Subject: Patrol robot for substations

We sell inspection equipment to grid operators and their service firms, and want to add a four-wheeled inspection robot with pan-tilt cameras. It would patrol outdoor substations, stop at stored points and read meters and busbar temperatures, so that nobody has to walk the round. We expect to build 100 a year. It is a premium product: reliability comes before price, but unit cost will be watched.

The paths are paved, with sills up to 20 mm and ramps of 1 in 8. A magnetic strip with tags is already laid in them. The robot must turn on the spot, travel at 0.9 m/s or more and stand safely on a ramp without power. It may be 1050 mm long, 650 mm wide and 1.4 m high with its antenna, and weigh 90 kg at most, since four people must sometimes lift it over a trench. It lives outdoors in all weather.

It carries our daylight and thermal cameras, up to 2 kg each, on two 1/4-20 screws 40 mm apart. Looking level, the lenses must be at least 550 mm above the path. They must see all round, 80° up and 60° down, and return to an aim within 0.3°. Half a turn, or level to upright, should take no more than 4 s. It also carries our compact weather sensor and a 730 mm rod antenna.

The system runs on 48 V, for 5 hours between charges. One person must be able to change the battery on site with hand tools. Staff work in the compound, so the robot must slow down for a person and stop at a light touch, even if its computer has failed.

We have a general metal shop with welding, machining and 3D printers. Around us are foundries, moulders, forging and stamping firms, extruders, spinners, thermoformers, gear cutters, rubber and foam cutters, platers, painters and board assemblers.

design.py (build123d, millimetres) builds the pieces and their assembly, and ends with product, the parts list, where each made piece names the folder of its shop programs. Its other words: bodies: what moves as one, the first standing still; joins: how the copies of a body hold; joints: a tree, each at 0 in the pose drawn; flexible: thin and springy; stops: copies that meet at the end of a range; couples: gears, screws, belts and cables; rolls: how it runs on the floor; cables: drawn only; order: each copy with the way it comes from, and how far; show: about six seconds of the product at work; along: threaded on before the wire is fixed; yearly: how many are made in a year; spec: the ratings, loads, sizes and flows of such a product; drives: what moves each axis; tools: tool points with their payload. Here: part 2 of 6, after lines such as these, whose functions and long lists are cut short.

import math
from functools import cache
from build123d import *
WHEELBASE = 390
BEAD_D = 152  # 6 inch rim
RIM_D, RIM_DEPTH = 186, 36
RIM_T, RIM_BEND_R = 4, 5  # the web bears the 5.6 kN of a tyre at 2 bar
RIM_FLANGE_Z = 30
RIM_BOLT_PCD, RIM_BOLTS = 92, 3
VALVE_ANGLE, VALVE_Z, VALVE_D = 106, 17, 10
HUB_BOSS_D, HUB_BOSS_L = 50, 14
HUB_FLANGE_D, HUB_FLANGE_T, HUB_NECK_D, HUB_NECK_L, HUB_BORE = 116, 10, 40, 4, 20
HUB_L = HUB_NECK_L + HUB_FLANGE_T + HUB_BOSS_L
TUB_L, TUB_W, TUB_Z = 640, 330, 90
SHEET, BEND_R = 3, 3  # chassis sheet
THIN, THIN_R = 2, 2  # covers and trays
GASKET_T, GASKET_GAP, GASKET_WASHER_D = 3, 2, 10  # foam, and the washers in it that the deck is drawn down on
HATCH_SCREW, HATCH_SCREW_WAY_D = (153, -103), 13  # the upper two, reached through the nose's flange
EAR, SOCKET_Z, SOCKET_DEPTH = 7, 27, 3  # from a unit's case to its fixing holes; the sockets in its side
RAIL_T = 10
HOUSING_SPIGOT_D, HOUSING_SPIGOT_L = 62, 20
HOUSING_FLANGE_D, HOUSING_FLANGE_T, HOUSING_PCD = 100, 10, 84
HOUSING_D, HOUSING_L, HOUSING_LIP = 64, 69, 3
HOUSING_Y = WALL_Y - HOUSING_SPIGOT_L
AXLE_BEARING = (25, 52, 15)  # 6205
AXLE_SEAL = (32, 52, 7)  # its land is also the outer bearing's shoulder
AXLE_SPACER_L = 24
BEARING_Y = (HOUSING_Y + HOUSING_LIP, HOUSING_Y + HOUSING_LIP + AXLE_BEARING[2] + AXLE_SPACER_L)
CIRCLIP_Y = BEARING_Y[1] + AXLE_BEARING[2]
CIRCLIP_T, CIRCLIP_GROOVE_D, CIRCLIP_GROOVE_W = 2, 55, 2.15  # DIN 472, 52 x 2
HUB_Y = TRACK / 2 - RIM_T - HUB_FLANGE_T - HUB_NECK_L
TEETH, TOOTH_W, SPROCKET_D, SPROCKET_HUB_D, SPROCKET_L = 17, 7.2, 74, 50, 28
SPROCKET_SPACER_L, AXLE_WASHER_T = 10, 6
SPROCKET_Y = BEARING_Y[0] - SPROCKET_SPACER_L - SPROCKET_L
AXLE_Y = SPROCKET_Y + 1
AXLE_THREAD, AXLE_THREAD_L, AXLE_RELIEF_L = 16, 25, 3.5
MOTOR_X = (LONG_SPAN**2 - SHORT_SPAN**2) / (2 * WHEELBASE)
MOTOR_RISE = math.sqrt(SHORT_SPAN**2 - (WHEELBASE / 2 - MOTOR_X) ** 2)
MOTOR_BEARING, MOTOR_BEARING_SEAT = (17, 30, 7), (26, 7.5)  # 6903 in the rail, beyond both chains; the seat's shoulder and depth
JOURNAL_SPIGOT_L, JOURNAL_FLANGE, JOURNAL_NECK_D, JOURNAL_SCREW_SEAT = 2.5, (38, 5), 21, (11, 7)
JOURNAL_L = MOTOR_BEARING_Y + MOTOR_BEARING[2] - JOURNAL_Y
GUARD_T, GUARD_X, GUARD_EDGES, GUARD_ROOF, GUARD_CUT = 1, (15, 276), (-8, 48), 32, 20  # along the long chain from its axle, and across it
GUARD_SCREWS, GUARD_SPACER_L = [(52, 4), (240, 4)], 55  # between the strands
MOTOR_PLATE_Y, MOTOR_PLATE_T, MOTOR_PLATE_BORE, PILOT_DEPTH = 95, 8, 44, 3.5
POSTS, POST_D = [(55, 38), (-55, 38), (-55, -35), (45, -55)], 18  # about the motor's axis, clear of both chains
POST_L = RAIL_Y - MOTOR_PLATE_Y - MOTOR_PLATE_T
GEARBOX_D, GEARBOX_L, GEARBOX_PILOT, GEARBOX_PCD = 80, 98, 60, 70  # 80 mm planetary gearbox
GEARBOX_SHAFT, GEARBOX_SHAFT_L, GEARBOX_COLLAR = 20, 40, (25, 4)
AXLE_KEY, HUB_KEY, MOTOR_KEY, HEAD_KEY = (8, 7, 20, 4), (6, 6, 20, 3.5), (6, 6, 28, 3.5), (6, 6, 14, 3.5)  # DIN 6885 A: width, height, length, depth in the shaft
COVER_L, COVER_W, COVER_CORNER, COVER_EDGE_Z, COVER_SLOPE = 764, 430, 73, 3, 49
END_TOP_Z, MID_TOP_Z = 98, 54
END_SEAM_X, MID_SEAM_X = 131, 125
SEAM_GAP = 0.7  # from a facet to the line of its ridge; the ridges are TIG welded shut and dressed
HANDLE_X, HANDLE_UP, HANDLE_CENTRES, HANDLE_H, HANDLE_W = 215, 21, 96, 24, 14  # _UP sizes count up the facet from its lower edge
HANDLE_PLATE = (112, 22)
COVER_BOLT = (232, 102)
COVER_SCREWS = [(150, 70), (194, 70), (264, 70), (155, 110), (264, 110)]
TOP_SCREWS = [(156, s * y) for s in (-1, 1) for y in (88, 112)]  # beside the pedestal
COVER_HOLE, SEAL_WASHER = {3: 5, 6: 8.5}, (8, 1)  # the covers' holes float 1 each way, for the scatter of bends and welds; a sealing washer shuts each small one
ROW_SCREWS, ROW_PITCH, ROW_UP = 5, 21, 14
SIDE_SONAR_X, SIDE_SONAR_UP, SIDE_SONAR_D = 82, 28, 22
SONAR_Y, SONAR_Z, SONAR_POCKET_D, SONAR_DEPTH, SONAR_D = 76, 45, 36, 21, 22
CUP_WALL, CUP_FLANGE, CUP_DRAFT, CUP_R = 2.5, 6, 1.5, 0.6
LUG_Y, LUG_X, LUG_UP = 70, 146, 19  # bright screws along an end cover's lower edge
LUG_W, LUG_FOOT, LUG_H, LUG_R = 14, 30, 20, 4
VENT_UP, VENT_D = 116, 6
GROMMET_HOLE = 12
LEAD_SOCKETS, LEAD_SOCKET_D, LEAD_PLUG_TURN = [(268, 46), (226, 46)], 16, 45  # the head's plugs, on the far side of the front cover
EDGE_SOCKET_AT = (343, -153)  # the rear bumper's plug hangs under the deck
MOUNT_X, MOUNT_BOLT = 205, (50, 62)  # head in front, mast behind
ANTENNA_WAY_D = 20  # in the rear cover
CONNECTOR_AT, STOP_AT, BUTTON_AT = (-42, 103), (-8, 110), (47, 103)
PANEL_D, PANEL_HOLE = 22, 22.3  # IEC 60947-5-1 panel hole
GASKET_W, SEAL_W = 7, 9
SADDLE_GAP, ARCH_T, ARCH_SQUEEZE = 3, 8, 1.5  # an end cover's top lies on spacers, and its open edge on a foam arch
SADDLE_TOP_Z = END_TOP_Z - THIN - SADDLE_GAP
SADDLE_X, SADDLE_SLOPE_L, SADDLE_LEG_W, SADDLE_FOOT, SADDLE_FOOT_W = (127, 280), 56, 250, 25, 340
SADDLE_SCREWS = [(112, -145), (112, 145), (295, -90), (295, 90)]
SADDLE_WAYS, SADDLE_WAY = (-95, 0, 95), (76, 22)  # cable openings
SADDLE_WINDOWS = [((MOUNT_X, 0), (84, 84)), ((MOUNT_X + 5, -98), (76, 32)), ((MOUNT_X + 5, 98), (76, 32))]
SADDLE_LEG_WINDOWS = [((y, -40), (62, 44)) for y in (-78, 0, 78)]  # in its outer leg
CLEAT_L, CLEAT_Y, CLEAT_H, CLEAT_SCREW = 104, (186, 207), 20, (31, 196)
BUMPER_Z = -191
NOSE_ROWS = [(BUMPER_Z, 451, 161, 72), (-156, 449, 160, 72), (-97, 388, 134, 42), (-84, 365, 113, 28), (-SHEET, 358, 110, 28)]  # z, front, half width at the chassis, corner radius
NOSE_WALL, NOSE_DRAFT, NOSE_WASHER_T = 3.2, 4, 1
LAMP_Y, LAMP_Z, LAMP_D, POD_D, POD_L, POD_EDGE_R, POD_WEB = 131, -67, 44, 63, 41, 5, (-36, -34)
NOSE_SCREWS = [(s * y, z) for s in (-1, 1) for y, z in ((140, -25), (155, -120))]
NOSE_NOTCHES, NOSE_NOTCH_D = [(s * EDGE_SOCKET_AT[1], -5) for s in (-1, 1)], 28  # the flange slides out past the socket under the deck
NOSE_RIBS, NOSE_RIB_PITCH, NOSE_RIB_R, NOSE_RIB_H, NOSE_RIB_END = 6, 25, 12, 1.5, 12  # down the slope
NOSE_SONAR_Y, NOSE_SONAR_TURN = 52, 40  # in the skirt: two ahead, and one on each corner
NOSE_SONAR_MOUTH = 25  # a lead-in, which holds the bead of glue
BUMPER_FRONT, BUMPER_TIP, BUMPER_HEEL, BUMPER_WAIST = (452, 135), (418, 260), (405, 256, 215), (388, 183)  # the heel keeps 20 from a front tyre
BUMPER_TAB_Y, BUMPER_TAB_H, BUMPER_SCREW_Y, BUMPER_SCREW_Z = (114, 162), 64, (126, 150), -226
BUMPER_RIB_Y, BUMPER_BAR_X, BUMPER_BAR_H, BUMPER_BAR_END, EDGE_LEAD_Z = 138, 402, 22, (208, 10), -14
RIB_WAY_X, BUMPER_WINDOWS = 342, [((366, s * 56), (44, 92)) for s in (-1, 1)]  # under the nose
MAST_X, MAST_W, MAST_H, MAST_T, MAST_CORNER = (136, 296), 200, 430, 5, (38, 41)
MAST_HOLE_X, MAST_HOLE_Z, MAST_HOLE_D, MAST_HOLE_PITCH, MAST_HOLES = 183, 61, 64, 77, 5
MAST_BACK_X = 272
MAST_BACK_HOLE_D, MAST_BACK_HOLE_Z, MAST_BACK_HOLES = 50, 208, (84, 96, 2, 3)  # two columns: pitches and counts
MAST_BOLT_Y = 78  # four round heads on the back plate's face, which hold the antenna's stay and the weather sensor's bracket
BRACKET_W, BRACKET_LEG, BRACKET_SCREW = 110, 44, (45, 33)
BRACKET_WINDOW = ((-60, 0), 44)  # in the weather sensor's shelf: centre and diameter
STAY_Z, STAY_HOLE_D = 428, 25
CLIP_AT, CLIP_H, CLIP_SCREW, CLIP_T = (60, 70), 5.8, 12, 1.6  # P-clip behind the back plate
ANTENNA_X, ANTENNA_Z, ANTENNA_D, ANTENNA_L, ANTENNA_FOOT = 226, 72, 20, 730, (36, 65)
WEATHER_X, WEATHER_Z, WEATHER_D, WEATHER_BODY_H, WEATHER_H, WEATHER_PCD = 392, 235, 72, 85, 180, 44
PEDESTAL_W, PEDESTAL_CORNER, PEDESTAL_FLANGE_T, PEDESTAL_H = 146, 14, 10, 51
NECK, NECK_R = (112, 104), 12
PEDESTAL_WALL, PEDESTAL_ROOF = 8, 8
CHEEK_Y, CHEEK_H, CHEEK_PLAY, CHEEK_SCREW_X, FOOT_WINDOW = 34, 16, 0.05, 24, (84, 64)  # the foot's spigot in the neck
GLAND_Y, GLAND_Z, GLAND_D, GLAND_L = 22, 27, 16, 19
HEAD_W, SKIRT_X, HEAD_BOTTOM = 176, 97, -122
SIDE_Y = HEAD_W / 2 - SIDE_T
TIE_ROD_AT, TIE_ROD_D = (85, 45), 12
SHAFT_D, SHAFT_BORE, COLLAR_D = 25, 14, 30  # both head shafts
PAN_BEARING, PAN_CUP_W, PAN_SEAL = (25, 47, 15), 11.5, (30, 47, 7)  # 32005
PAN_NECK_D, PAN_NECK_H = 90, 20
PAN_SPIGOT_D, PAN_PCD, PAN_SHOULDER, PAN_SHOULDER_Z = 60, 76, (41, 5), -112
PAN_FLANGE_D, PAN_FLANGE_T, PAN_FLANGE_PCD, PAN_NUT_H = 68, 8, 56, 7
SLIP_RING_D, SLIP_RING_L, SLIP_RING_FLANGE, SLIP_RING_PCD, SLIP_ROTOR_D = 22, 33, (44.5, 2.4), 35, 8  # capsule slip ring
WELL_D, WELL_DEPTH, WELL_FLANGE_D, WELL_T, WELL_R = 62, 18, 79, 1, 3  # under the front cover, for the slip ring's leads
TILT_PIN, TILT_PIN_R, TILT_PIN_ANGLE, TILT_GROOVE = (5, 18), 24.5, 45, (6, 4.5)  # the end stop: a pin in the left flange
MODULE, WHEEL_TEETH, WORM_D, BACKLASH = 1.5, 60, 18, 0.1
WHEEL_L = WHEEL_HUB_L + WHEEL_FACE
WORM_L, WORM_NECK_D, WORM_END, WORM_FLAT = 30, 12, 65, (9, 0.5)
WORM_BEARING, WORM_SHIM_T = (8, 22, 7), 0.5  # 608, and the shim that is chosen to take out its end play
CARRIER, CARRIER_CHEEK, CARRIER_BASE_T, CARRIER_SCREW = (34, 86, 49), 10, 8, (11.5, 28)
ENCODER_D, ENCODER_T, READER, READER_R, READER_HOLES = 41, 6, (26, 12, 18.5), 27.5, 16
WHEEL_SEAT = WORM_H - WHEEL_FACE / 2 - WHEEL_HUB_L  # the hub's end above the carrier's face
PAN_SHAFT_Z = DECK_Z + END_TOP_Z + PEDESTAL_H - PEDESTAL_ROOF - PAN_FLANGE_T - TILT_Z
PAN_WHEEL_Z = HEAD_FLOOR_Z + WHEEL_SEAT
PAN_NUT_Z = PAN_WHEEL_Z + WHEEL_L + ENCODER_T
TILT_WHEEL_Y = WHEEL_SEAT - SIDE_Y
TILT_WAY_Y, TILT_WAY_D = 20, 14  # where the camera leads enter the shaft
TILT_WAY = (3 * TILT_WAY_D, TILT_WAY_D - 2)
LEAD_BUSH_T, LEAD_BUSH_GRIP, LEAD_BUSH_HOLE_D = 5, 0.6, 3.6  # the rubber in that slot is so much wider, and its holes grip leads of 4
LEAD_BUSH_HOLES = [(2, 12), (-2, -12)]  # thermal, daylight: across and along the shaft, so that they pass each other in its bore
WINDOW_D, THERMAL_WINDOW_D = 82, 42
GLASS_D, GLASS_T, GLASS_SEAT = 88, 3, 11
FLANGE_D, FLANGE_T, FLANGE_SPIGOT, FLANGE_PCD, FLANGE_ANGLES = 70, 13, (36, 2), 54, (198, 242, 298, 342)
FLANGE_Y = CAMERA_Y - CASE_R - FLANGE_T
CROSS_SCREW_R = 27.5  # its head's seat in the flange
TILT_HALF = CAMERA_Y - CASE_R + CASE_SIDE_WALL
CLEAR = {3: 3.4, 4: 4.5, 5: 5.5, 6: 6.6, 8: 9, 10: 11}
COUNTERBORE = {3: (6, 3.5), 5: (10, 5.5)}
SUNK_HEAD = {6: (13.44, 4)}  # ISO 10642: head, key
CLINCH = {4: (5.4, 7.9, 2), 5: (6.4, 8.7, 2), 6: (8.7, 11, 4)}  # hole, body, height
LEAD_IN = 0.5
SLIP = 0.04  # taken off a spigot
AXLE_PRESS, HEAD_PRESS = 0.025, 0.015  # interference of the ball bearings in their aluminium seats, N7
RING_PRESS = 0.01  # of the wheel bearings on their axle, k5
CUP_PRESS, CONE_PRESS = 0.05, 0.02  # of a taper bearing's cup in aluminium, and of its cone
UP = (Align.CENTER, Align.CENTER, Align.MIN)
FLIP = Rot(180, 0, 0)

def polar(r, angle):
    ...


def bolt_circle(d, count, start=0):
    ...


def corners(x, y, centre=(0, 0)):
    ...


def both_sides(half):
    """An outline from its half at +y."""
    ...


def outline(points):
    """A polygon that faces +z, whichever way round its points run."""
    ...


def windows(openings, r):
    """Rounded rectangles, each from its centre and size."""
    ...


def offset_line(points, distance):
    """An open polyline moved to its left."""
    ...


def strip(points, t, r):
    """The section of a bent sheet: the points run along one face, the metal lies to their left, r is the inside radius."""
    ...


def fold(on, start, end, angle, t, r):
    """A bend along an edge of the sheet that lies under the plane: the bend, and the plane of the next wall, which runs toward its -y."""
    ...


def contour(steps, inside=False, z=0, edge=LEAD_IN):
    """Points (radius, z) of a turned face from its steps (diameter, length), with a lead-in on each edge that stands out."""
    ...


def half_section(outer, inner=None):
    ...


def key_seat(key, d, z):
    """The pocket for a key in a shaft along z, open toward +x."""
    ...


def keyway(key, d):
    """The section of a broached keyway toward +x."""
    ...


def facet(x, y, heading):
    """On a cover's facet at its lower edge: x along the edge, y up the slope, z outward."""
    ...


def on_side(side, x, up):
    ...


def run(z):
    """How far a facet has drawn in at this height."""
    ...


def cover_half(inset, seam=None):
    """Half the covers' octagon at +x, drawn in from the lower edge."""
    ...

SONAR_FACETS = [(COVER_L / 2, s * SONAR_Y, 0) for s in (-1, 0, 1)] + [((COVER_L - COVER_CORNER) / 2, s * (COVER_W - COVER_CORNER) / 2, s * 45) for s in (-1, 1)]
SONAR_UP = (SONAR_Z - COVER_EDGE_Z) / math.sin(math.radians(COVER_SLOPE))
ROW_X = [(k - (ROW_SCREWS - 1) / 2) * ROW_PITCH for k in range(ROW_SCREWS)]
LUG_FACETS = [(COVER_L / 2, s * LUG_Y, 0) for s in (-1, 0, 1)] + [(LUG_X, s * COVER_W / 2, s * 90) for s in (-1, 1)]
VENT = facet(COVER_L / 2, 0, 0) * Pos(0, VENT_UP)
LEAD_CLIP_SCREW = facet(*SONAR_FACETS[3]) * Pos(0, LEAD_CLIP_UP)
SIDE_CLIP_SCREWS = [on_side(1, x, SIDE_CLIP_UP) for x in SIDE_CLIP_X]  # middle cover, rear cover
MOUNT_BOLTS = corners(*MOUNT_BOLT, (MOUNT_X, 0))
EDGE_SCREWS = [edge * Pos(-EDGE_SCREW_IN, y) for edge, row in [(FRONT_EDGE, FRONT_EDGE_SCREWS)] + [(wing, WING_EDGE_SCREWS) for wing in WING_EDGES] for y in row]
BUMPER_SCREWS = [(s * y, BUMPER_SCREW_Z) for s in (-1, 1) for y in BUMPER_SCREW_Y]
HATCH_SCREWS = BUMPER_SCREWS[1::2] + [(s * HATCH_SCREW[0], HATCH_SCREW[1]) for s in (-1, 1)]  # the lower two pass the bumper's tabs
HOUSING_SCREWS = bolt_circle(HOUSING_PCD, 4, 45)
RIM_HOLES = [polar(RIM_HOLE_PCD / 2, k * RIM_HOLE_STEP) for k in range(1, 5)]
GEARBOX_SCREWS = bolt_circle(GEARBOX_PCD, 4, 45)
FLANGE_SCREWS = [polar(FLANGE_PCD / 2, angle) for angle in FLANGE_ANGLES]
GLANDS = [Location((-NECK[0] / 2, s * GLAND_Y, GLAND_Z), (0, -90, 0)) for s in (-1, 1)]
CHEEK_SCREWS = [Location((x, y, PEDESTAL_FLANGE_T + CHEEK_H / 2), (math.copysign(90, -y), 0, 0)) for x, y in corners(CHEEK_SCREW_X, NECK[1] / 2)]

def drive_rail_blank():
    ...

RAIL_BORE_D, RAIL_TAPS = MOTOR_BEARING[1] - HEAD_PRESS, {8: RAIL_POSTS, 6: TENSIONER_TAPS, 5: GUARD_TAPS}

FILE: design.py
def make_drive_rail():
    with BuildPart() as rail:
        add(drive_rail_blank())
        with Locations((-WHEELBASE / 2, 0, RAIL_T), (WHEELBASE / 2, 0, RAIL_T)):
            CounterSinkHole(HOUSING_SPIGOT_D / 2, HOUSING_SPIGOT_D / 2 + LEAD_IN, counter_sink_angle=90)
            with Locations(*HOUSING_SCREWS):
                Hole(8 / 2)
        with Locations(Pos(MOTOR_X, MOTOR_RISE) * FLIP):
            CounterSinkHole(RAIL_BORE_D / 2, RAIL_BORE_D / 2 + LEAD_IN, MOTOR_BEARING_SEAT[1], 90)
        for size, taps in RAIL_TAPS.items():
            with Locations(*taps):
                Hole(size / 2)
    return rail.part


def motor_plate_blank():
    with BuildPart() as plate:
        with BuildSketch() as flat:
            Polygon((69, 52), (-69, 52), (-69, -48), (36, -69), (69, -69), align=None)
            fillet(flat.vertices(), 10)
            with Locations(*POSTS):
                Circle(CLEAR[8] / 2, mode=Mode.SUBTRACT)
            Circle(MOTOR_PLATE_BORE / 2, mode=Mode.SUBTRACT)
        extrude(amount=MOTOR_PLATE_T)
    return plate.part


def make_motor_plate():
    with BuildPart() as plate:
        add(motor_plate_blank())
        with Locations(FLIP):
            Hole(GEARBOX_PILOT / 2, PILOT_DEPTH)
        chamfer(plate.edges(Select.LAST).group_by(Axis.Z)[0], LEAD_IN)
        with Locations(*[(x, y, MOTOR_PLATE_T) for x, y in GEARBOX_SCREWS]):  # the heads lie flush, clear of the chain
            CounterSinkHole(CLEAR[6] / 2, SUNK_HEAD[6][0] / 2, counter_sink_angle=90)
    return plate.part


def make_chain_guard():  # parts the long chain's upper strand from the leads
    (start, end), (low, high) = GUARD_X, GUARD_EDGES
    with BuildPart() as guard:
        with BuildSketch(Plane.YZ.offset(start)):
            add(strip([(low, 0), (high, 0), (high, GUARD_ROOF)], GUARD_T, GUARD_T))
        extrude(amount=end - start)
        extrude(outline([(end - GUARD_CUT, low), (end, low), (end, high - 6)]), GUARD_T, mode=Mode.SUBTRACT)  # along the motor plate's edge
        with Locations(*GUARD_SCREWS):
            Hole(CLEAR[5] / 2)
    return guard.part


MOTOR_POST = contour([(POST_D, POST_L)]), contour([(CLEAR[8], POST_L)], True, edge=0.3)
MOTOR_SPACER_L = SPROCKET_Y - MOTOR_PLATE_Y - GEARBOX_COLLAR[1]
MOTOR_SPACER = contour([(32, MOTOR_SPACER_L)], edge=0.3), contour([(GEARBOX_SHAFT + 0.2, MOTOR_SPACER_L)], True, edge=0.3)
MOTOR_JOURNAL = contour([(GEARBOX_SHAFT - 0.02, JOURNAL_SPIGOT_L), JOURNAL_FLANGE, (JOURNAL_NECK_D, JOURNAL_L - JOURNAL_SPIGOT_L - JOURNAL_FLANGE[1] - MOTOR_BEARING[2]), MOTOR_BEARING[::2]])
BEARING_SPACER = contour([(32, AXLE_SPACER_L)], edge=0.3), contour([(AXLE_BEARING[0] + 0.2, AXLE_SPACER_L)], True, edge=0.3)
SPROCKET_SPACER = contour([(32, SPROCKET_SPACER_L)], edge=0.3), contour([(AXLE_BEARING[0] + 0.2, SPROCKET_SPACER_L)], True, edge=0.3)
BEARING_HOUSING = (
    contour([(HOUSING_SPIGOT_D - SLIP, HOUSING_SPIGOT_L), (HOUSING_FLANGE_D, HOUSING_FLANGE_T), (HOUSING_D, HOUSING_L - HOUSING_SPIGOT_L - HOUSING_FLANGE_T)]),
    contour([(AXLE_BEARING[1] - 6, HOUSING_LIP), (AXLE_BEARING[1] - AXLE_PRESS, HOUSING_L - HOUSING_LIP)], True),
)
AXLE_SEATS = [(AXLE_BEARING[0] - 0.02, BEARING_Y[0] - 2 - AXLE_Y), (AXLE_BEARING[0] + RING_PRESS, CIRCLIP_Y - BEARING_Y[0] + 2), (AXLE_SEAL[0], HUB_Y - CIRCLIP_Y)]  # sprocket, bearings, seal
AXLE_END = [(HUB_BORE - 0.02, HUB_L - 1 - AXLE_RELIEF_L), (AXLE_THREAD - 3, AXLE_RELIEF_L), (AXLE_THREAD, AXLE_THREAD_L)]
AXLE = contour(AXLE_SEATS, edge=0.4)[:-2] + contour(AXLE_SEATS[2:] + AXLE_END, z=CIRCLIP_Y - AXLE_Y, edge=1)[2:]  # a small edge leaves the bearing its shoulder
AXLE_KEY_Z, HUB_KEY_Z, AXLE_TAP_L = SPROCKET_Y + SPROCKET_L / 2 - AXLE_Y, HUB_Y + HUB_L / 2 - 2 - AXLE_Y, 24
HUB = contour([(HUB_NECK_D, HUB_NECK_L), (HUB_FLANGE_D, HUB_FLANGE_T), (HUB_BOSS_D, HUB_BOSS_L)]), contour([(HUB_BORE, HUB_L)], True)


def bush(profile):
    with BuildPart() as part:
        revolve(half_section(*profile), Axis.Z)
    return part.part


def make_motor_post():
    return bush(MOTOR_POST)


def make_motor_spacer():
    with BuildPart() as spacer:
        revolve(half_section(*MOTOR_SPACER), Axis.Z)
        extrude(keyway(MOTOR_KEY, GEARBOX_SHAFT), MOTOR_SPACER_L, mode=Mode.SUBTRACT)
    return spacer.part


def make_motor_journal():  # carries the gearbox's shaft on into the rail
    with BuildPart() as journal:
        revolve(half_section(MOTOR_JOURNAL), Axis.Z)
        with Locations((0, 0, JOURNAL_L)):
            CounterBoreHole(CLEAR[6] / 2, JOURNAL_SCREW_SEAT[0] / 2, JOURNAL_SCREW_SEAT[1])
    return journal.part


def make_bearing_spacer():
    return bush(BEARING_SPACER)


def make_sprocket_spacer():
    return bush(SPROCKET_SPACER)


def make_bearing_housing():
    with BuildPart() as housing:
        revolve(half_section(*BEARING_HOUSING), Axis.Z)
        with Locations((0, 0, CIRCLIP_Y - HOUSING_Y)):
            Cylinder(CIRCLIP_GROOVE_D / 2, CIRCLIP_GROOVE_W, align=UP, mode=Mode.SUBTRACT)
        with Locations(*HOUSING_SCREWS):
            Hole(CLEAR[8] / 2)
    return housing.part


def make_axle():
    with BuildPart() as axle:
        revolve(half_section(AXLE), Axis.Z)
        add(key_seat(AXLE_KEY, AXLE_BEARING[0], AXLE_KEY_Z), mode=Mode.SUBTRACT)
        add(key_seat(HUB_KEY, HUB_BORE, HUB_KEY_Z), mode=Mode.SUBTRACT)
        with Locations(FLIP):  # for the sprocket's end screw
            Hole(10 / 2, AXLE_TAP_L)
    return axle.part


def make_hub():
    with BuildPart() as hub:
        revolve(half_section(*HUB), Axis.Z)
        extrude(keyway(HUB_KEY, HUB_BORE), HUB_L, mode=Mode.SUBTRACT)
        with Locations(*bolt_circle(RIM_BOLT_PCD, RIM_BOLTS)):
            Hole(10 / 2)
        with Locations(*RIM_HOLES):
            Hole(CLEAR[5] / 2)
    return hub.part


RIM = [(HUB_BOSS_D / 2 + 0.2, 0), (BEAD_D / 2, 0), (BEAD_D / 2, RIM_FLANGE_Z - 1), (RIM_D / 2 - 4, RIM_FLANGE_Z + 1), (RIM_D / 2, RIM_DEPTH - 1)]  # the face toward the tyre


def make_rim_half():
    with BuildPart() as rim:
        with BuildSketch(Plane.XZ):
            add(strip(RIM, RIM_T, RIM_BEND_R))
        revolve(axis=Axis.Z)
        with Locations(*bolt_circle(RIM_BOLT_PCD, RIM_BOLTS)):
            Hole(CLEAR[10] / 2)
        with Locations(*RIM_HOLES):
            Hole(CLINCH[5][0] / 2)
        with Locations(Rot(0, 0, VALVE_ANGLE) * Location((BEAD_D / 2, 0, VALVE_Z), (0, 90, 0))):
            Cylinder(VALVE_D / 2, 4 * RIM_T, mode=Mode.SUBTRACT)
    return rim.part


# ---- Covers
def end_cover(front):
    setback = (THIN_R + THIN) * math.tan(math.radians(COVER_SLOPE / 2))
    drop = (END_TOP_Z - COVER_EDGE_Z) / math.sin(math.radians(COVER_SLOPE)) - setback
    spread = math.tan(math.radians(22.5)) * math.cos(math.radians(COVER_SLOPE))  # how a facet widens toward its lower edge
    top, rim = Plane.XY.offset(END_TOP_Z), cover_half(run(END_TOP_Z) + setback, END_SEAM_X)
    with BuildPart() as cover:
        extrude(top * outline(rim), -THIN)
        for k, (a, b) in enumerate(zip(rim, rim[1:])):
            way, ridge = (Vector(b) - Vector(a)).normalized(), (k > 0, k < len(rim) - 2)
            a, b = Vector(a) + way * SEAM_GAP * ridge[0], Vector(b) - way * SEAM_GAP * ridge[1]
            bend, wall = fold(top, a, b, COVER_SLOPE, THIN, THIN_R)
            add(bend)
            flare, length = drop * spread + 1, (b - a).length
            extrude(wall * outline([(0, 0), (-flare * ridge[0], -drop), (length + flare * ridge[1], -drop), (length, 0)]), -THIN)
        with Locations(top.location):
            with Locations(*MOUNT_BOLTS):
                Hole(COVER_HOLE[6] / 2, THIN)
            with Locations((MOUNT_X, 0)):  # for the slip ring's leads, or the antenna's
                Hole((WELL_D if front else ANTENNA_WAY_D) / 2, THIN)
            if front:
                with Locations(*TOP_SCREWS):
                    Hole(COVER_HOLE[3] / 2, THIN)
        for side in (-1, 1):
            with Locations(*[on_side(side, *at) for at in COVER_SCREWS]):
                Hole(COVER_HOLE[3] / 2, THIN)
            with Locations(on_side(side, *COVER_BOLT)):
                Hole(COVER_HOLE[6] / 2, THIN)
            with Locations(*[on_side(side, HANDLE_X + s * HANDLE_CENTRES / 2, HANDLE_UP) for s in (-1, 1)]):
                Hole(CLEAR[5] / 2, THIN)
        for at in SONAR_FACETS:  # a level round pocket meets the slope in an ellipse
            with BuildSketch(Plane(facet(*at) * Pos(0, SONAR_UP))):
                Ellipse(SONAR_POCKET_D / 2, SONAR_POCKET_D / 2 / math.sin(math.radians(COVER_SLOPE)))
            extrude(amount=-THIN, mode=Mode.SUBTRACT)
        with Locations(*[facet(*at) * Pos(0, LUG_UP) for at in LUG_FACETS]):
            Hole(COVER_HOLE[3] / 2, THIN)
        with Locations(LEAD_CLIP_SCREW if front else SIDE_CLIP_SCREWS[1]):
            Hole(CLINCH[5][0] / 2, THIN)
        if front:
            with Locations(*[on_side(-1, *at) for at in LEAD_SOCKETS]):
                Hole(LEAD_SOCKET_D / 2 + 0.15, THIN)
            with Locations(VENT):
                Hole(VENT_D / 2, THIN)
    return cover.part


def make_front_cover():
    return end_cover(front=True)


def make_rear_cover():
    return end_cover(front=False)


def make_middle_cover():
    w, top = COVER_W / 2, COVER_W / 2 - run(MID_TOP_Z)
    with BuildPart() as cover:
        with BuildSketch(Plane.YZ):
            add(strip([(w, COVER_EDGE_Z), (top, MID_TOP_Z), (-top, MID_TOP_Z), (-w, COVER_EDGE_Z)], THIN, THIN_R))
        extrude(amount=MID_SEAM_X, both=True)
        with Locations(*[on_side(side, x, ROW_UP) for side in (-1, 1) for x in ROW_X]):
            Hole(COVER_HOLE[3] / 2, THIN)
        with Locations(*[on_side(side, s * SIDE_SONAR_X, SIDE_SONAR_UP) for side in (-1, 1) for s in (-1, 1)]):
            Hole(PANEL_HOLE / 2, THIN)
        with Locations(*[(*at, MID_TOP_Z) for at in (CONNECTOR_AT, STOP_AT, BUTTON_AT)]):
            Hole(PANEL_HOLE / 2, THIN)
        with Locations(SIDE_CLIP_SCREWS[0]):
            Hole(CLINCH[5][0] / 2, THIN)
    return cover.part


def make_handle_plate():  # spreads a handle's load in the cover
    with BuildPart() as plate:
        with BuildSketch():
            RectangleRounded(*HANDLE_PLATE, 5)
            with GridLocations(HANDLE_CENTRES, 0, 2, 1):
                Circle(CLEAR[5] / 2, mode=Mode.SUBTRACT)
        extrude(amount=SHEET)
    return plate.part


def inside_y(z):
    """The inner face of a cover's side at this height."""
    return COVER_W / 2 - run(z) - THIN / math.sin(math.radians(COVER_SLOPE))


SADDLE_TOP_Y = inside_y(SADDLE_TOP_Z) - (SHEET + BEND_R) * math.tan(math.radians(COVER_SLOPE / 2))


def make_saddle():
    """Carries an end cover with the head or the mast; its inner leg is the black face beside the middle cover."""
    z, w, corner = SADDLE_TOP_Z, SADDLE_TOP_Y, SHEET + BEND_R
    top, past_arch = Plane.XY.offset(z), SADDLE_X[0] + SHEET + ARCH_T + 1
    x0, x1, leg = SADDLE_X[0] + corner, SADDLE_X[1] - corner, z - 2 * corner
    with BuildPart() as saddle:
        extrude(top * outline(both_sides([(x1, w), (x0, w)])), -SHEET)
        for a, b in (((past_arch, -w), (x1 - 2, -w)), ((x1 - 2, w), (past_arch, w))):
            bend, wall = fold(top, a, b, COVER_SLOPE, SHEET, BEND_R)
            add(bend)
            with BuildSketch(wall):
                Rectangle(x1 - 2 - past_arch, SADDLE_SLOPE_L, align=(Align.MIN, Align.MAX))
            extrude(amount=-SHEET)
        h, low, sole_y = SADDLE_LEG_W / 2, COVER_W / 2 - GASKET_W, SADDLE_FOOT_W / 2
        shoulder = inside_y(z - corner - 6) - 1.5
        wing = [(low, 1.5 - leg), (low, 0.3 - corner - leg), (sole_y + SHEET, 0.3 - corner - leg), (sole_y + SHEET, 2 - leg), (sole_y, 2 - leg), (sole_y, -leg)]  # down to the deck, beside the bend's relief
        with BuildSketch(mode=Mode.PRIVATE) as ways:  # for the cables
            with Locations(*[(y, SOCKET_Z + corner - z) for y in SADDLE_WAYS]):
                SlotOverall(*SADDLE_WAY)
        for a, b, shape, foot, openings in (
            ((x0, w), (x0, -w), [(w, 0), (w, -6), (shoulder, -6), *wing], SADDLE_FOOT_W, ways.sketch),
            ((x1, -h), (x1, h), [(h, 0), (h, -leg)], SADDLE_LEG_W, windows(SADDLE_LEG_WINDOWS, 12)),
        ):
            bend, wall = fold(top, a, b, 90, SHEET, BEND_R)
            add(bend)
            middle = abs(a[1])
            with BuildSketch(wall):
                with Locations((middle, 0)):
                    add(outline(shape + [(-u, v) for u, v in shape[::-1]]))
                    add(openings, mode=Mode.SUBTRACT)
            extrude(amount=-SHEET)
            bend, sole = fold(wall, (middle - foot / 2, -leg), (middle + foot / 2, -leg), -90, SHEET, BEND_R)
            add(bend)
            with BuildSketch(sole):
                Rectangle(foot, SADDLE_FOOT - BEND_R, align=(Align.MIN, Align.MAX))
            extrude(amount=-SHEET)
        with Locations(*[(x, y, SHEET) for x, y in SADDLE_SCREWS]):
            Hole(CLEAR[5] / 2, SHEET)
        with Locations(top.location):
            with Locations(*MOUNT_BOLTS):
                Hole(CLINCH[6][0] / 2, SHEET)
            with Locations(*TOP_SCREWS):
                Hole(3 / 2, SHEET)
        extrude(top * windows(SADDLE_WINDOWS, 12), -SHEET, mode=Mode.SUBTRACT)
        for side in (-1, 1):
            with Locations(on_side(side, *COVER_BOLT)):
                Hole(CLINCH[6][0] / 2, THIN + SHEET)
            with Locations(*[on_side(side, *at) for at in COVER_SCREWS]):
                Hole(3 / 2, THIN + SHEET)
    return saddle.part


def make_middle_seal():  # between the middle cover's end and the saddle
    with BuildPart() as seal:
        with BuildSketch():
            add(strip([(s * (COVER_W / 2 - run(z)), z) for s, z in ((1, 0), (1, MID_TOP_Z), (-1, MID_TOP_Z), (-1, 0))], SEAL_W, THIN_R))
            with Locations((0, GASKET_T)):
                Rectangle(2 * COVER_W, MID_TOP_Z, align=(Align.CENTER, Align.MAX), mode=Mode.SUBTRACT)
        extrude(amount=GASKET_T)
    return seal.part

def make_saddle_seal():  # one arch from deck to deck under an end cover's open edge: behind the saddle's leg, and over its top
    top, foot, bend_end = END_TOP_Z - THIN, GASKET_GAP, SADDLE_TOP_Z - SHEET - BEND_R
    _, crown, toe = offset_line([(0, top), (inside_y(top), top), (inside_y(GASKET_T), GASKET_T)], ARCH_SQUEEZE)
    half = [crown, toe, (toe[0], foot), (toe[0] - 2 * SEAL_W, foot), (SADDLE_TOP_Y - THIN, bend_end - SEAL_W), (SADDLE_TOP_Y - THIN, bend_end), (SADDLE_TOP_Y - 0.5, bend_end), (SADDLE_TOP_Y - 0.5, SADDLE_TOP_Z)]
    with BuildPart() as seal:
        with BuildSketch():
            add(outline(half + [(-y, z) for y, z in half[::-1]]))
        extrude(amount=ARCH_T)
    return seal.part


CLEAT_KNEE_Z = COVER_EDGE_Z + (inside_y(COVER_EDGE_Z) - CLEAT_Y[1]) * math.tan(math.radians(COVER_SLOPE))
CLEAT = [(CLEAT_Y[0], 0), (CLEAT_Y[1], 0), (CLEAT_Y[1], CLEAT_KNEE_Z), (inside_y(CLEAT_H), CLEAT_H), (CLEAT_Y[0], CLEAT_H)]
CLEAT_TAP_L = 8


def make_cleat():
    with BuildPart() as cleat:
        extrude(Plane.YZ * outline(CLEAT), CLEAT_L / 2, both=True)
        with Locations(*[on_side(1, x, ROW_UP) for x in ROW_X]):
            Hole(3 / 2, THIN + CLEAT_TAP_L)
        with Locations(*[Pos(s * CLEAT_SCREW[0], CLEAT_SCREW[1]) * FLIP for s in (-1, 1)]):
            Hole(4 / 2, CLEAT_TAP_L + 1)
    return cleat.part


LUG_TAP = facet(0, 0, 0) * Pos(0, LUG_UP, -THIN)


def make_cover_lug():  # welded to the deck in a jig, then tapped: it draws an end cover's edge down on the gasket
    with BuildPart() as lug:
        with BuildSketch(Plane.XZ):
            add(strip([(-LUG_FOOT, 0)] + [(inside_y(z) - COVER_W / 2, z) for z in (0, LUG_H)], SHEET, LUG_R))
        extrude(amount=LUG_W / 2, both=True)
        with Locations(LUG_TAP):
            Hole(3 / 2, SHEET)
    return lug.part


CUP_SEAT = Plane(Rot(0, 0, 90) * Rot(COVER_SLOPE, 0, 0) * Pos(0, 0, -THIN))


def cup_cone(r, floor):
    """Along x, with its draft; r holds at the origin."""
    draft, end = math.tan(math.radians(CUP_DRAFT)), 2 * SONAR_DEPTH
    return Plane.YZ.offset(floor) * Solid.make_cone(r + floor * draft, r + end * draft, end - floor)


def cup_pocket():
    with BuildPart() as pocket:
        add(cup_cone(SONAR_POCKET_D / 2, -SONAR_DEPTH))
        fillet(pocket.edges().group_by(Axis.X)[0], CUP_R)
        with BuildSketch(Plane.YZ):
            Circle(SONAR_D / 2 + 0.1)
        extrude(amount=-SONAR_DEPTH - CUP_WALL)
    return pocket.part


def make_sonar_cup():
    """The level pocket behind an ellipse in the cover; its origin lies on the cover's outer face."""
    with BuildPart() as cup:
        add(cup_cone(SONAR_POCKET_D / 2 + CUP_FLANGE, -2 * SONAR_DEPTH))  # the flange that is bonded to the cover
        split(bisect_by=CUP_SEAT.offset(-CUP_WALL), keep=Keep.TOP)
        add(cup_cone(SONAR_POCKET_D / 2 + CUP_WALL, -SONAR_DEPTH - CUP_WALL))
        split(bisect_by=CUP_SEAT, keep=Keep.BOTTOM)
        fillet(cup.faces().filter_by(CUP_SEAT).sort_by(Axis(CUP_SEAT.origin, CUP_SEAT.z_dir))[0].inner_wires()[0].edges(), CUP_R)
        add(cup_pocket(), mode=Mode.SUBTRACT)
    return cup.part


# ---- Noses and bumpers
def nose_body(inset, beyond):
    """The nose drawn in from its outer face, and run on at top and bottom."""
    run_on = lambda end, next_one: [a + (a - b) * beyond / abs(end[0] - next_one[0]) for a, b in zip(end, next_one)]
    rows = [run_on(*NOSE_ROWS[:2]), *NOSE_ROWS[1:-1], run_on(*NOSE_ROWS[:-3:-1])]
    fronts, sides = [offset_line([(row[k], row[0]) for row in rows], inset) for k in (1, 2)]
    sections, back, draft = [], TUB_L / 2 - 5, math.tan(math.radians(NOSE_DRAFT))
    for (front, z0), (side, z1), row in zip(fronts, sides, rows):
        with BuildSketch(Plane.XY.offset((z0 + z1) / 2)) as section:
            add(outline(both_sides([(x, side - (x - TUB_L / 2) * draft) for x in (front, back)])))
            fillet(section.vertices().group_by(Axis.X)[-1], row[3] - inset)
        sections.append(section.sketch.wire())
    with BuildPart(mode=Mode.PRIVATE) as pod:
        for x in (back, TUB_L / 2 + POD_L - inset):
            with BuildSketch(Plane.YZ.offset(x)):
                SlotCenterPoint((LAMP_Y + POD_WEB[0] / 2, LAMP_Z + POD_WEB[1] / 2), (LAMP_Y, LAMP_Z), POD_D - 2 * inset - 2 * (x - TUB_L / 2) * draft)
        loft(ruled=True)
        fillet(pod.edges().group_by(Axis.X)[-1], POD_EDGE_R - inset)
    low, high = [Vector(front, 0, z) for z, front, *_ in NOSE_ROWS[1:3]]
    with BuildPart(mode=Mode.PRIVATE) as rib:  # a round bar, sunk in the slope up to its crown
        with BuildSketch():
            SlotCenterToCenter((high - low).length - 2 * NOSE_RIB_END, 2 * (NOSE_RIB_R - inset))
            split(bisect_by=Plane.XZ)
        revolve(axis=Axis.X)
    slope = Plane((low + high) / 2, x_dir=low - high, z_dir=(low - high).cross(Vector(0, 1, 0))).offset(NOSE_RIB_H - NOSE_RIB_R)
    ribs = [slope * Pos(0, (k - (NOSE_RIBS - 1) / 2) * NOSE_RIB_PITCH) * rib.part for k in range(NOSE_RIBS)]
    return Solid.make_loft(sections, ruled=True) + pod.part + pod.part.mirror(Plane.XZ) + ribs


def on_skirt(y=None, turn=0):
    """Halfway up the nose's skirt, z outward: on its flat front at y, or so many degrees round a corner."""
    spots, draft = [], math.radians(NOSE_DRAFT)
    for z, front, side, r in NOSE_ROWS[:2]:
        centre = side - (front - r - TUB_L / 2) * math.tan(draft) - r / math.cos(draft)
        spots.append(Vector(front - r, math.copysign(centre, turn) if y is None else y, z) + Vector(polar(r, turn)))
    across = Vector(polar(1, turn + 90))
    return Plane((spots[0] + spots[1]) / 2, x_dir=across, z_dir=across.cross(spots[1] - spots[0])).location


NOSE_SONARS = [on_skirt(turn=-NOSE_SONAR_TURN), on_skirt(-NOSE_SONAR_Y), on_skirt(NOSE_SONAR_Y), on_skirt(turn=NOSE_SONAR_TURN)]


def make_nose():
    back, middle = Plane.YZ.offset(TUB_L / 2), (0, (BUMPER_Z - SHEET) / 2)
    with BuildPart() as nose:
        add(nose_body(0, 1))
        with BuildSketch(back):  # the flange
            with Locations(middle):
                Rectangle(TUB_W + 10, 10 - BUMPER_Z)
        extrude(amount=NOSE_WALL)
        add(nose_body(NOSE_WALL, 10), mode=Mode.SUBTRACT)
        with BuildSketch(back):  # trimmed
            with Locations(middle):
                Rectangle(TUB_W, -BUMPER_Z - SHEET - 0.6)
            with Locations(*NOSE_SCREWS):
                Circle(CLEAR[5] / 2, mode=Mode.SUBTRACT)
            with Locations(*HATCH_SCREWS[2:]):
                Circle(HATCH_SCREW_WAY_D / 2, mode=Mode.SUBTRACT)
            with Locations(*NOSE_NOTCHES):
                Circle(NOSE_NOTCH_D / 2, mode=Mode.SUBTRACT)
        extrude(amount=TUB_W, mode=Mode.INTERSECT)
        with Locations(*[back.location * Pos(s * LAMP_Y, LAMP_Z, POD_L) for s in (-1, 1)]):
            Hole(LAMP_D / 2 + 0.25, NOSE_WALL + 1)
        with Locations(*NOSE_SONARS):
            CounterSinkHole(SONAR_D / 2 + 0.25, NOSE_SONAR_MOUTH / 2, NOSE_WALL + 2, 90)
    return nose.part


def make_bumper():
    top, back = Plane.XY.offset(BUMPER_Z), TUB_L / 2 + SHEET + BEND_R
    with BuildPart() as bumper:
        with BuildSketch(top) as flat:
            add(outline(both_sides([BUMPER_FRONT, BUMPER_TIP, *[(BUMPER_HEEL[0], y) for y in BUMPER_HEEL[1:]], BUMPER_WAIST, (back + 20, TUB_W / 2 + 3), (back + 4, TUB_W / 2 + 3), (back + 4, BUMPER_TAB_Y[1]), (back, BUMPER_TAB_Y[1]), (back, BUMPER_TAB_Y[0]), (back + 4, BUMPER_TAB_Y[0])])))
            fillet([corner for corner in flat.vertices() if abs(corner.Y) > BUMPER_WAIST[1] + 1], 2)
            with Locations(*[(at.position.X, at.position.Y) for at in EDGE_SCREWS]):
                Circle(CLEAR[3] / 2, mode=Mode.SUBTRACT)
            add(windows(BUMPER_WINDOWS, 12), mode=Mode.SUBTRACT)
        extrude(amount=-SHEET)
        for y0, y1 in (BUMPER_TAB_Y[::-1], [-y for y in BUMPER_TAB_Y]):  # tabs to the end wall
            bend, wall = fold(top, (back, y0), (back, y1), 90, SHEET, BEND_R)
            add(bend)
            with BuildSketch(wall):
                Rectangle(abs(y1 - y0), BUMPER_TAB_H - SHEET - BEND_R, align=(Align.MIN, Align.MAX))
            extrude(amount=-SHEET)
        with BuildSketch(Plane.YZ.offset(TUB_L / 2)):
            with Locations(*BUMPER_SCREWS):
                Circle(CLEAR[5] / 2)
        extrude(amount=SHEET, mode=Mode.SUBTRACT)
    return bumper.part


def make_bumper_rib():  # from a tab to the bar; y counts from the bumper's top
    tab, relief = TUB_L / 2 + SHEET, BEND_R + 2
    with BuildPart() as rib:
        with BuildSketch():
            add(outline([(tab + relief, -SHEET), (tab, -SHEET - relief), (tab, 4 - BUMPER_TAB_H), (tab + 8, 4 - BUMPER_TAB_H), (BUMPER_BAR_X, -SHEET - BUMPER_BAR_H), (BUMPER_BAR_X, -SHEET)]))
            with Locations((RIB_WAY_X, EDGE_LEAD_Z)):  # for the safety edges' lead
                Circle(GROMMET_HOLE / 2, mode=Mode.SUBTRACT)
        extrude(amount=SHEET)
    return rib.part


def make_bumper_bar():  # under the bumper, from wing to wing
    (end, tip), knee = BUMPER_BAR_END, BUMPER_RIB_Y + 30
    with BuildPart() as bar:
        with BuildSketch():
            half = [(knee, -SHEET - BUMPER_BAR_H), (end, -SHEET - tip), (end, -SHEET)]
            add(outline(half + [(-x, y) for x, y in half[::-1]]))
            with Locations((EDGE_SOCKET_AT[1], EDGE_LEAD_Z)):
                Circle(GROMMET_HOLE / 2, mode=Mode.SUBTRACT)
        extrude(amount=SHEET)
    return bar.part


# ---- Mast
MAST_HOLE_ROW = [MAST_HOLE_Z + k * MAST_HOLE_PITCH for k in range(MAST_HOLES)]
BRACKET_SCREWS = [(s * BRACKET_SCREW[0], ANTENNA_Z - BRACKET_SCREW[1]) for s in (-1, 1)]
STAY_SCREWS, SENSOR_BRACKET_SCREWS = [[(s * MAST_BOLT_Y, z) for s in (-1, 1)] for z in (STAY_Z - BRACKET_SCREW[1], WEATHER_Z - MAST_T + BRACKET_SCREW[1])]
MAST_TAPS = BRACKET_SCREWS + STAY_SCREWS + [CLIP_AT]


def make_mast_side():
    (x0, x1), (cx, cz) = MAST_X, MAST_CORNER
    with BuildPart() as side:
        with BuildSketch() as flat:
            Polygon((x0, 0), (x1, 0), (x1, MAST_H - cz), (x1 - cx, MAST_H), (x0 + cx, MAST_H), (x0, MAST_H - cz), align=None)
            fillet(flat.vertices().filter_by_position(Axis.Y, 1, MAST_H), 5)
            with Locations(*[(MAST_HOLE_X, z) for z in MAST_HOLE_ROW]):
                Circle(MAST_HOLE_D / 2, mode=Mode.SUBTRACT)
        extrude(amount=MAST_T)
    return side.part


def make_mast_foot():
    with BuildPart() as foot:
        with BuildSketch():
            with Locations((MAST_X[0], 0)):
                Rectangle(MAST_X[1] - MAST_X[0], MAST_W - 2 * MAST_T, align=(Align.MIN, Align.CENTER))
            with Locations(*MOUNT_BOLTS):
                Circle(CLEAR[6] / 2, mode=Mode.SUBTRACT)
            with Locations((MOUNT_X, 0)):  # round the cover's grommet
                Circle(ANTENNA_WAY_D / 2 + 5, mode=Mode.SUBTRACT)
        extrude(amount=MAST_T)
    return foot.part


def make_mast_back():
    with BuildPart() as back:
        with BuildSketch() as flat:
            with Locations((0, MAST_T)):
                Rectangle(MAST_W - 2 * MAST_T, MAST_H - MAST_T, align=(Align.CENTER, Align.MIN))
            fillet(flat.vertices().group_by(Axis.Y)[-1], 5)
            with Locations((0, MAST_BACK_HOLE_Z)), GridLocations(*MAST_BACK_HOLES):
                Circle(MAST_BACK_HOLE_D / 2, mode=Mode.SUBTRACT)
            with Locations(*MAST_TAPS):
                Circle(5 / 2, mode=Mode.SUBTRACT)
            with Locations(*SENSOR_BRACKET_SCREWS):
                Circle(CLEAR[5] / 2, mode=Mode.SUBTRACT)
        extrude(amount=MAST_T)
    return back.part


def bracket(reach, end_r, holes, screw_y, screw_d=CLEAR[5], t=SHEET, r=BEND_R):
    """A shelf along +x from a leg that lies against x = 0."""
    corner = t + r
    with BuildPart() as shelf:
        with BuildSketch() as flat:
            add(outline(both_sides([(reach + end_r, end_r * 0.7), (corner + 8, BRACKET_W / 2), (corner, BRACKET_W / 2)])))
            fillet(flat.vertices().group_by(Axis.X)[-1], 10)
            for (x, y), d in holes:
                with Locations((reach + x, y)):
                    Circle(d / 2, mode=Mode.SUBTRACT)
        extrude(amount=-t)
        bend, wall = fold(Plane.XY, (corner, BRACKET_W / 2), (corner, -BRACKET_W / 2), 90, t, r)
        add(bend)
        with BuildSketch(wall):
            Rectangle(BRACKET_W, BRACKET_LEG - corner, align=(Align.MIN, Align.MAX))
            with Locations((BRACKET_W / 2, corner - BRACKET_SCREW[1])):
                if screw_y > BRACKET_W / 2:  # two ears
                    SlotCenterToCenter(2 * screw_y, 2 * (BRACKET_LEG - BRACKET_SCREW[1]))
                with GridLocations(2 * screw_y, 0, 2, 1):
                    Circle(screw_d / 2, mode=Mode.SUBTRACT)
        extrude(amount=-t)
    return shelf.part


def make_antenna_bracket():
    return bracket(MAST_BACK_X - ANTENNA_X, 24, [((0, 0), 16.3)], BRACKET_SCREW[0])  # N bulkhead connector


def make_antenna_stay():  # steadies the rod in a grommet
    return bracket(MAST_BACK_X - ANTENNA_X, 24, [((0, 0), STAY_HOLE_D)], MAST_BOLT_Y)


def make_sensor_bracket():  # fitted with its leg upward
    holes = [((0, 0), GLAND_D + 8), BRACKET_WINDOW] + [(at, CLEAR[5]) for at in bolt_circle(WEATHER_PCD, 3, 60)]
    return bracket(WEATHER_X - MAST_BACK_X - MAST_T, 34, holes, MAST_BOLT_Y, 5, MAST_T, 1.5 * MAST_T)


# ---- Head
def pedestal_flange():
    with BuildSketch() as flange:
        Rectangle(PEDESTAL_W, PEDESTAL_W)
        chamfer(flange.vertices(), PEDESTAL_CORNER)
    return flange.sketch


def pedestal_neck(inset=0):
    with BuildSketch() as neck:
        RectangleRounded(NECK[0] - 2 * inset, NECK[1] - 2 * inset, NECK_R)
    return neck.sketch


def make_pedestal_foot():
    """Screwed down before the head comes, which then stands on it."""
    with BuildPart() as foot:
        extrude(pedestal_neck(PEDESTAL_WALL + CHEEK_PLAY), PEDESTAL_FLANGE_T + CHEEK_H)
        chamfer(foot.edges().group_by(Axis.Z)[-1], 2 * LEAD_IN)
        Box(NECK[0], 2 * CHEEK_Y, PEDESTAL_H, align=UP, mode=Mode.SUBTRACT)
        extrude(pedestal_flange(), PEDESTAL_FLANGE_T)
        extrude(windows([((0, 0), FOOT_WINDOW)], NECK_R), PEDESTAL_FLANGE_T, mode=Mode.SUBTRACT)
        with Locations(*[(x, y, PEDESTAL_FLANGE_T) for x, y in corners(*MOUNT_BOLT)]):
            CounterSinkHole(CLEAR[6] / 2, SUNK_HEAD[6][0] / 2, counter_sink_angle=90)
        with Locations(*CHEEK_SCREWS):
            Hole(6 / 2, NECK[1] / 2 - CHEEK_Y)
    return foot.part


def make_pedestal():
    roof = PEDESTAL_H - PEDESTAL_ROOF
    with BuildPart() as pedestal:
        extrude(Pos(0, 0, PEDESTAL_FLANGE_T) * pedestal_neck(), PEDESTAL_H - PEDESTAL_FLANGE_T)
        extrude(pedestal_neck(PEDESTAL_WALL), roof, mode=Mode.SUBTRACT)
        with Locations(*CHEEK_SCREWS):
            CounterSinkHole(CLEAR[6] / 2, SUNK_HEAD[6][0] / 2, PEDESTAL_WALL, 90)
        with Locations(Pos(0, 0, roof) * FLIP):  # the pan shaft's seat
            CounterSinkHole(COLLAR_D / 2 + SLIP / 2, COLLAR_D / 2 + LEAD_IN, counter_sink_angle=90)
            with Locations(*bolt_circle(PAN_FLANGE_PCD, 4, 45)):
                Hole(5 / 2)
        with Locations(*GLANDS):
            Hole(GLAND_D / 2, PEDESTAL_WALL + 1)
    return pedestal.part


WELL = [(0, -WELL_DEPTH), (WELL_D / 2 + WELL_T, -WELL_DEPTH), (WELL_D / 2 + WELL_T, -WELL_T), (WELL_FLANGE_D / 2, -WELL_T)]  # its outer face


def make_ring_well():  # it keeps the cover shut when the head is off
    with BuildPart() as well:
        with BuildSketch(Plane.XZ):
            add(strip(WELL, WELL_T, WELL_R))
        revolve(axis=Axis.Z)
    return well.part


PAN_SEAT_Z = PAN_SHOULDER_Z - PAN_BEARING[2]
PAN_SHAFT = (
    contour([(PAN_FLANGE_D, PAN_FLANGE_T), (COLLAR_D, PAN_SEAT_Z - PAN_SHAFT_Z - PAN_FLANGE_T), (SHAFT_D + CONE_PRESS, PAN_WHEEL_Z - PAN_SEAT_Z), (SHAFT_D, PAN_NUT_Z - 4 - PAN_WHEEL_Z), (SHAFT_D - 2.5, 3), (SHAFT_D, PAN_NUT_H + 3)]),
    contour([(SHAFT_BORE, PAN_NUT_Z + PAN_NUT_H + 2 - PAN_SHAFT_Z)], True),
)
PAN_KEY_Z = PAN_WHEEL_Z + WHEEL_L / 2 - PAN_SHAFT_Z
PAN_HOUSING_Z = HEAD_BOTTOM - PAN_NECK_H
PAN_HOUSING_L = PAN_SHOULDER_Z + PAN_SHOULDER[1] + PAN_CUP_W + 0.5 - PAN_HOUSING_Z
PAN_HOUSING = (
    contour([(PAN_NECK_D, PAN_NECK_H), (PAN_SPIGOT_D - SLIP, PAN_HOUSING_L - PAN_NECK_H)]),
    contour([(PAN_BEARING[1] - CUP_PRESS, PAN_SHOULDER_Z - PAN_HOUSING_Z), PAN_SHOULDER, (PAN_BEARING[1] - CUP_PRESS, PAN_CUP_W + 0.5)], True),
)
PAN_HOUSING_TAP_L = 12
TILT_COLLAR = (TILT_WHEEL_Y + WHEEL_L, SIDE_Y)
TILT_SHAFT = (
    contour([(SHAFT_D, TILT_HALF + TILT_COLLAR[0]), (COLLAR_D - 1, TILT_COLLAR[1] - TILT_COLLAR[0]), (SHAFT_D, TILT_HALF - TILT_COLLAR[1])], z=-TILT_HALF),
    contour([(SHAFT_BORE, 2 * TILT_HALF)], True, z=-TILT_HALF),
)
FLANGE_KEY_Y = FLANGE_Y + (FLANGE_T + FLANGE_SPIGOT[1]) / 2
TILT_KEY_Z = (-FLANGE_KEY_Y, TILT_WHEEL_Y + WHEEL_L / 2, FLANGE_KEY_Y)
CROSS_TAPS = [Location((-SHAFT_D / 2, 0, s * (FLANGE_Y + FLANGE_T / 2)), (0, -90, 0)) for s in (-1, 1)]
TILT_SPACER = contour([(COLLAR_D - 1, WHEEL_SEAT - ENCODER_T)], edge=0.3), contour([(SHAFT_D + 0.2, WHEEL_SEAT - ENCODER_T)], True, edge=0.3)
TILT_FLANGE = contour([(FLANGE_D, FLANGE_T), (FLANGE_SPIGOT[0] - 0.1, FLANGE_SPIGOT[1])]), contour([(SHAFT_D + 0.02, FLANGE_T + FLANGE_SPIGOT[1])], True)
TIE_ROD, TIE_ROD_TAP_L = contour([(TIE_ROD_D, 2 * SIDE_Y)]), 12
WORM_SEATS = (3 - CARRIER[1] / 2 + WORM_BEARING[2], CARRIER[1] / 2 - WORM_BEARING[2])
WORM = contour(
    [(WORM_BEARING[0], WORM_BEARING[2]), (WORM_NECK_D, -WORM_SEATS[0] - WORM_L / 2), (WORM_D + 2 * MODULE, WORM_L), (WORM_NECK_D, WORM_SEATS[1] - WORM_L / 2), (WORM_BEARING[0], WORM_END - WORM_SEATS[1])],
    z=WORM_SEATS[0] - WORM_BEARING[2],
)
WORM_ROOT_R = WORM_D / 2 - 1.25 * MODULE
WORM_ROOT_W = 1
WINDOW_RING = contour([(GLASS_D, 2 * GLASS_T)], edge=0.3), contour([(THERMAL_WINDOW_D + 4.2, GLASS_T + 1), (THERMAL_WINDOW_D, GLASS_T - 1)], True, edge=0.3)


def make_pan_shaft():
    with BuildPart() as shaft:
        revolve(half_section(*PAN_SHAFT), Axis.Z)
        add(key_seat(HEAD_KEY, SHAFT_D, PAN_KEY_Z), mode=Mode.SUBTRACT)
        with Locations(FLIP):
            with Locations(*bolt_circle(PAN_FLANGE_PCD, 4, 45)):
                Hole(CLEAR[5] / 2)
            with Locations(*bolt_circle(SLIP_RING_PCD, 3)):
                Hole(3 / 2)
    return shaft.part


def make_pan_housing():
    with BuildPart() as housing:
        revolve(half_section(*PAN_HOUSING), Axis.Z)
        with Locations(*[(x, y, PAN_NECK_H) for x, y in bolt_circle(PAN_PCD, 4, 45)]):
            Hole(5 / 2, PAN_HOUSING_TAP_L)
    return housing.part


def make_tilt_shaft():
    with BuildPart() as shaft:
        revolve(half_section(*TILT_SHAFT), Axis.Z)
        for z in TILT_KEY_Z:
            add(key_seat(HEAD_KEY, SHAFT_D, z), mode=Mode.SUBTRACT)
        with BuildSketch(Plane.XZ):  # the camera leads enter here
            with Locations((0, TILT_WAY_Y)):
                SlotOverall(*TILT_WAY, rotation=90)
        extrude(amount=COLLAR_D, mode=Mode.SUBTRACT)
        with Locations(*CROSS_TAPS):
            Hole(5 / 2, SHAFT_D / 2)
    return shaft.part


def make_lead_bush():  # holds the camera leads in the tilt shaft, off the slot's edges and away from the worm wheel
    with BuildPart() as rubber:
        with BuildSketch():
            SlotOverall(*[size + LEAD_BUSH_GRIP for size in TILT_WAY], rotation=90)
            with Locations(*LEAD_BUSH_HOLES):
                Circle(LEAD_BUSH_HOLE_D / 2, mode=Mode.SUBTRACT)
        extrude(amount=LEAD_BUSH_T)
    return rubber.part


def make_tilt_spacer():  # faced to suit, so that the shaft has no end play
    return bush(TILT_SPACER)


def make_window_ring():
    return bush(WINDOW_RING)


def make_tilt_flange():
    with BuildPart() as flange:
        revolve(half_section(*TILT_FLANGE), Axis.Z)
        extrude(keyway(HEAD_KEY, SHAFT_D), FLANGE_T + FLANGE_SPIGOT[1], mode=Mode.SUBTRACT)
        with Locations(*[Pos(y, x) * FLIP for x, y in FLANGE_SCREWS]):
            CounterBoreHole(CLEAR[5] / 2, COUNTERBORE[5][0] / 2, COUNTERBORE[5][1])
        with Locations(Location((FLANGE_D / 2, 0, FLANGE_T / 2), (0, 90, 0))):  # set screw over the key
            Hole(5 / 2, FLANGE_D / 2 - SHAFT_D / 2)
        with Locations(Location((-FLANGE_D / 2, 0, FLANGE_T / 2), (0, -90, 0))):  # a cross screw into the shaft keeps the camera on
            CounterBoreHole(CLEAR[5] / 2, COUNTERBORE[5][0] / 2, FLANGE_D / 2 - CROSS_SCREW_R, FLANGE_D / 2)
        with Locations(polar(TILT_PIN_R, TILT_PIN_ANGLE)):
            Hole(TILT_PIN[0] / 2)
    return flange.part


def make_tie_rod():
    with BuildPart() as rod:
        revolve(half_section(TIE_ROD), Axis.Z)
        with Locations(FLIP, Pos(0, 0, 2 * SIDE_Y)):
            Hole(5 / 2, TIE_ROD_TAP_L)
    return rod.part
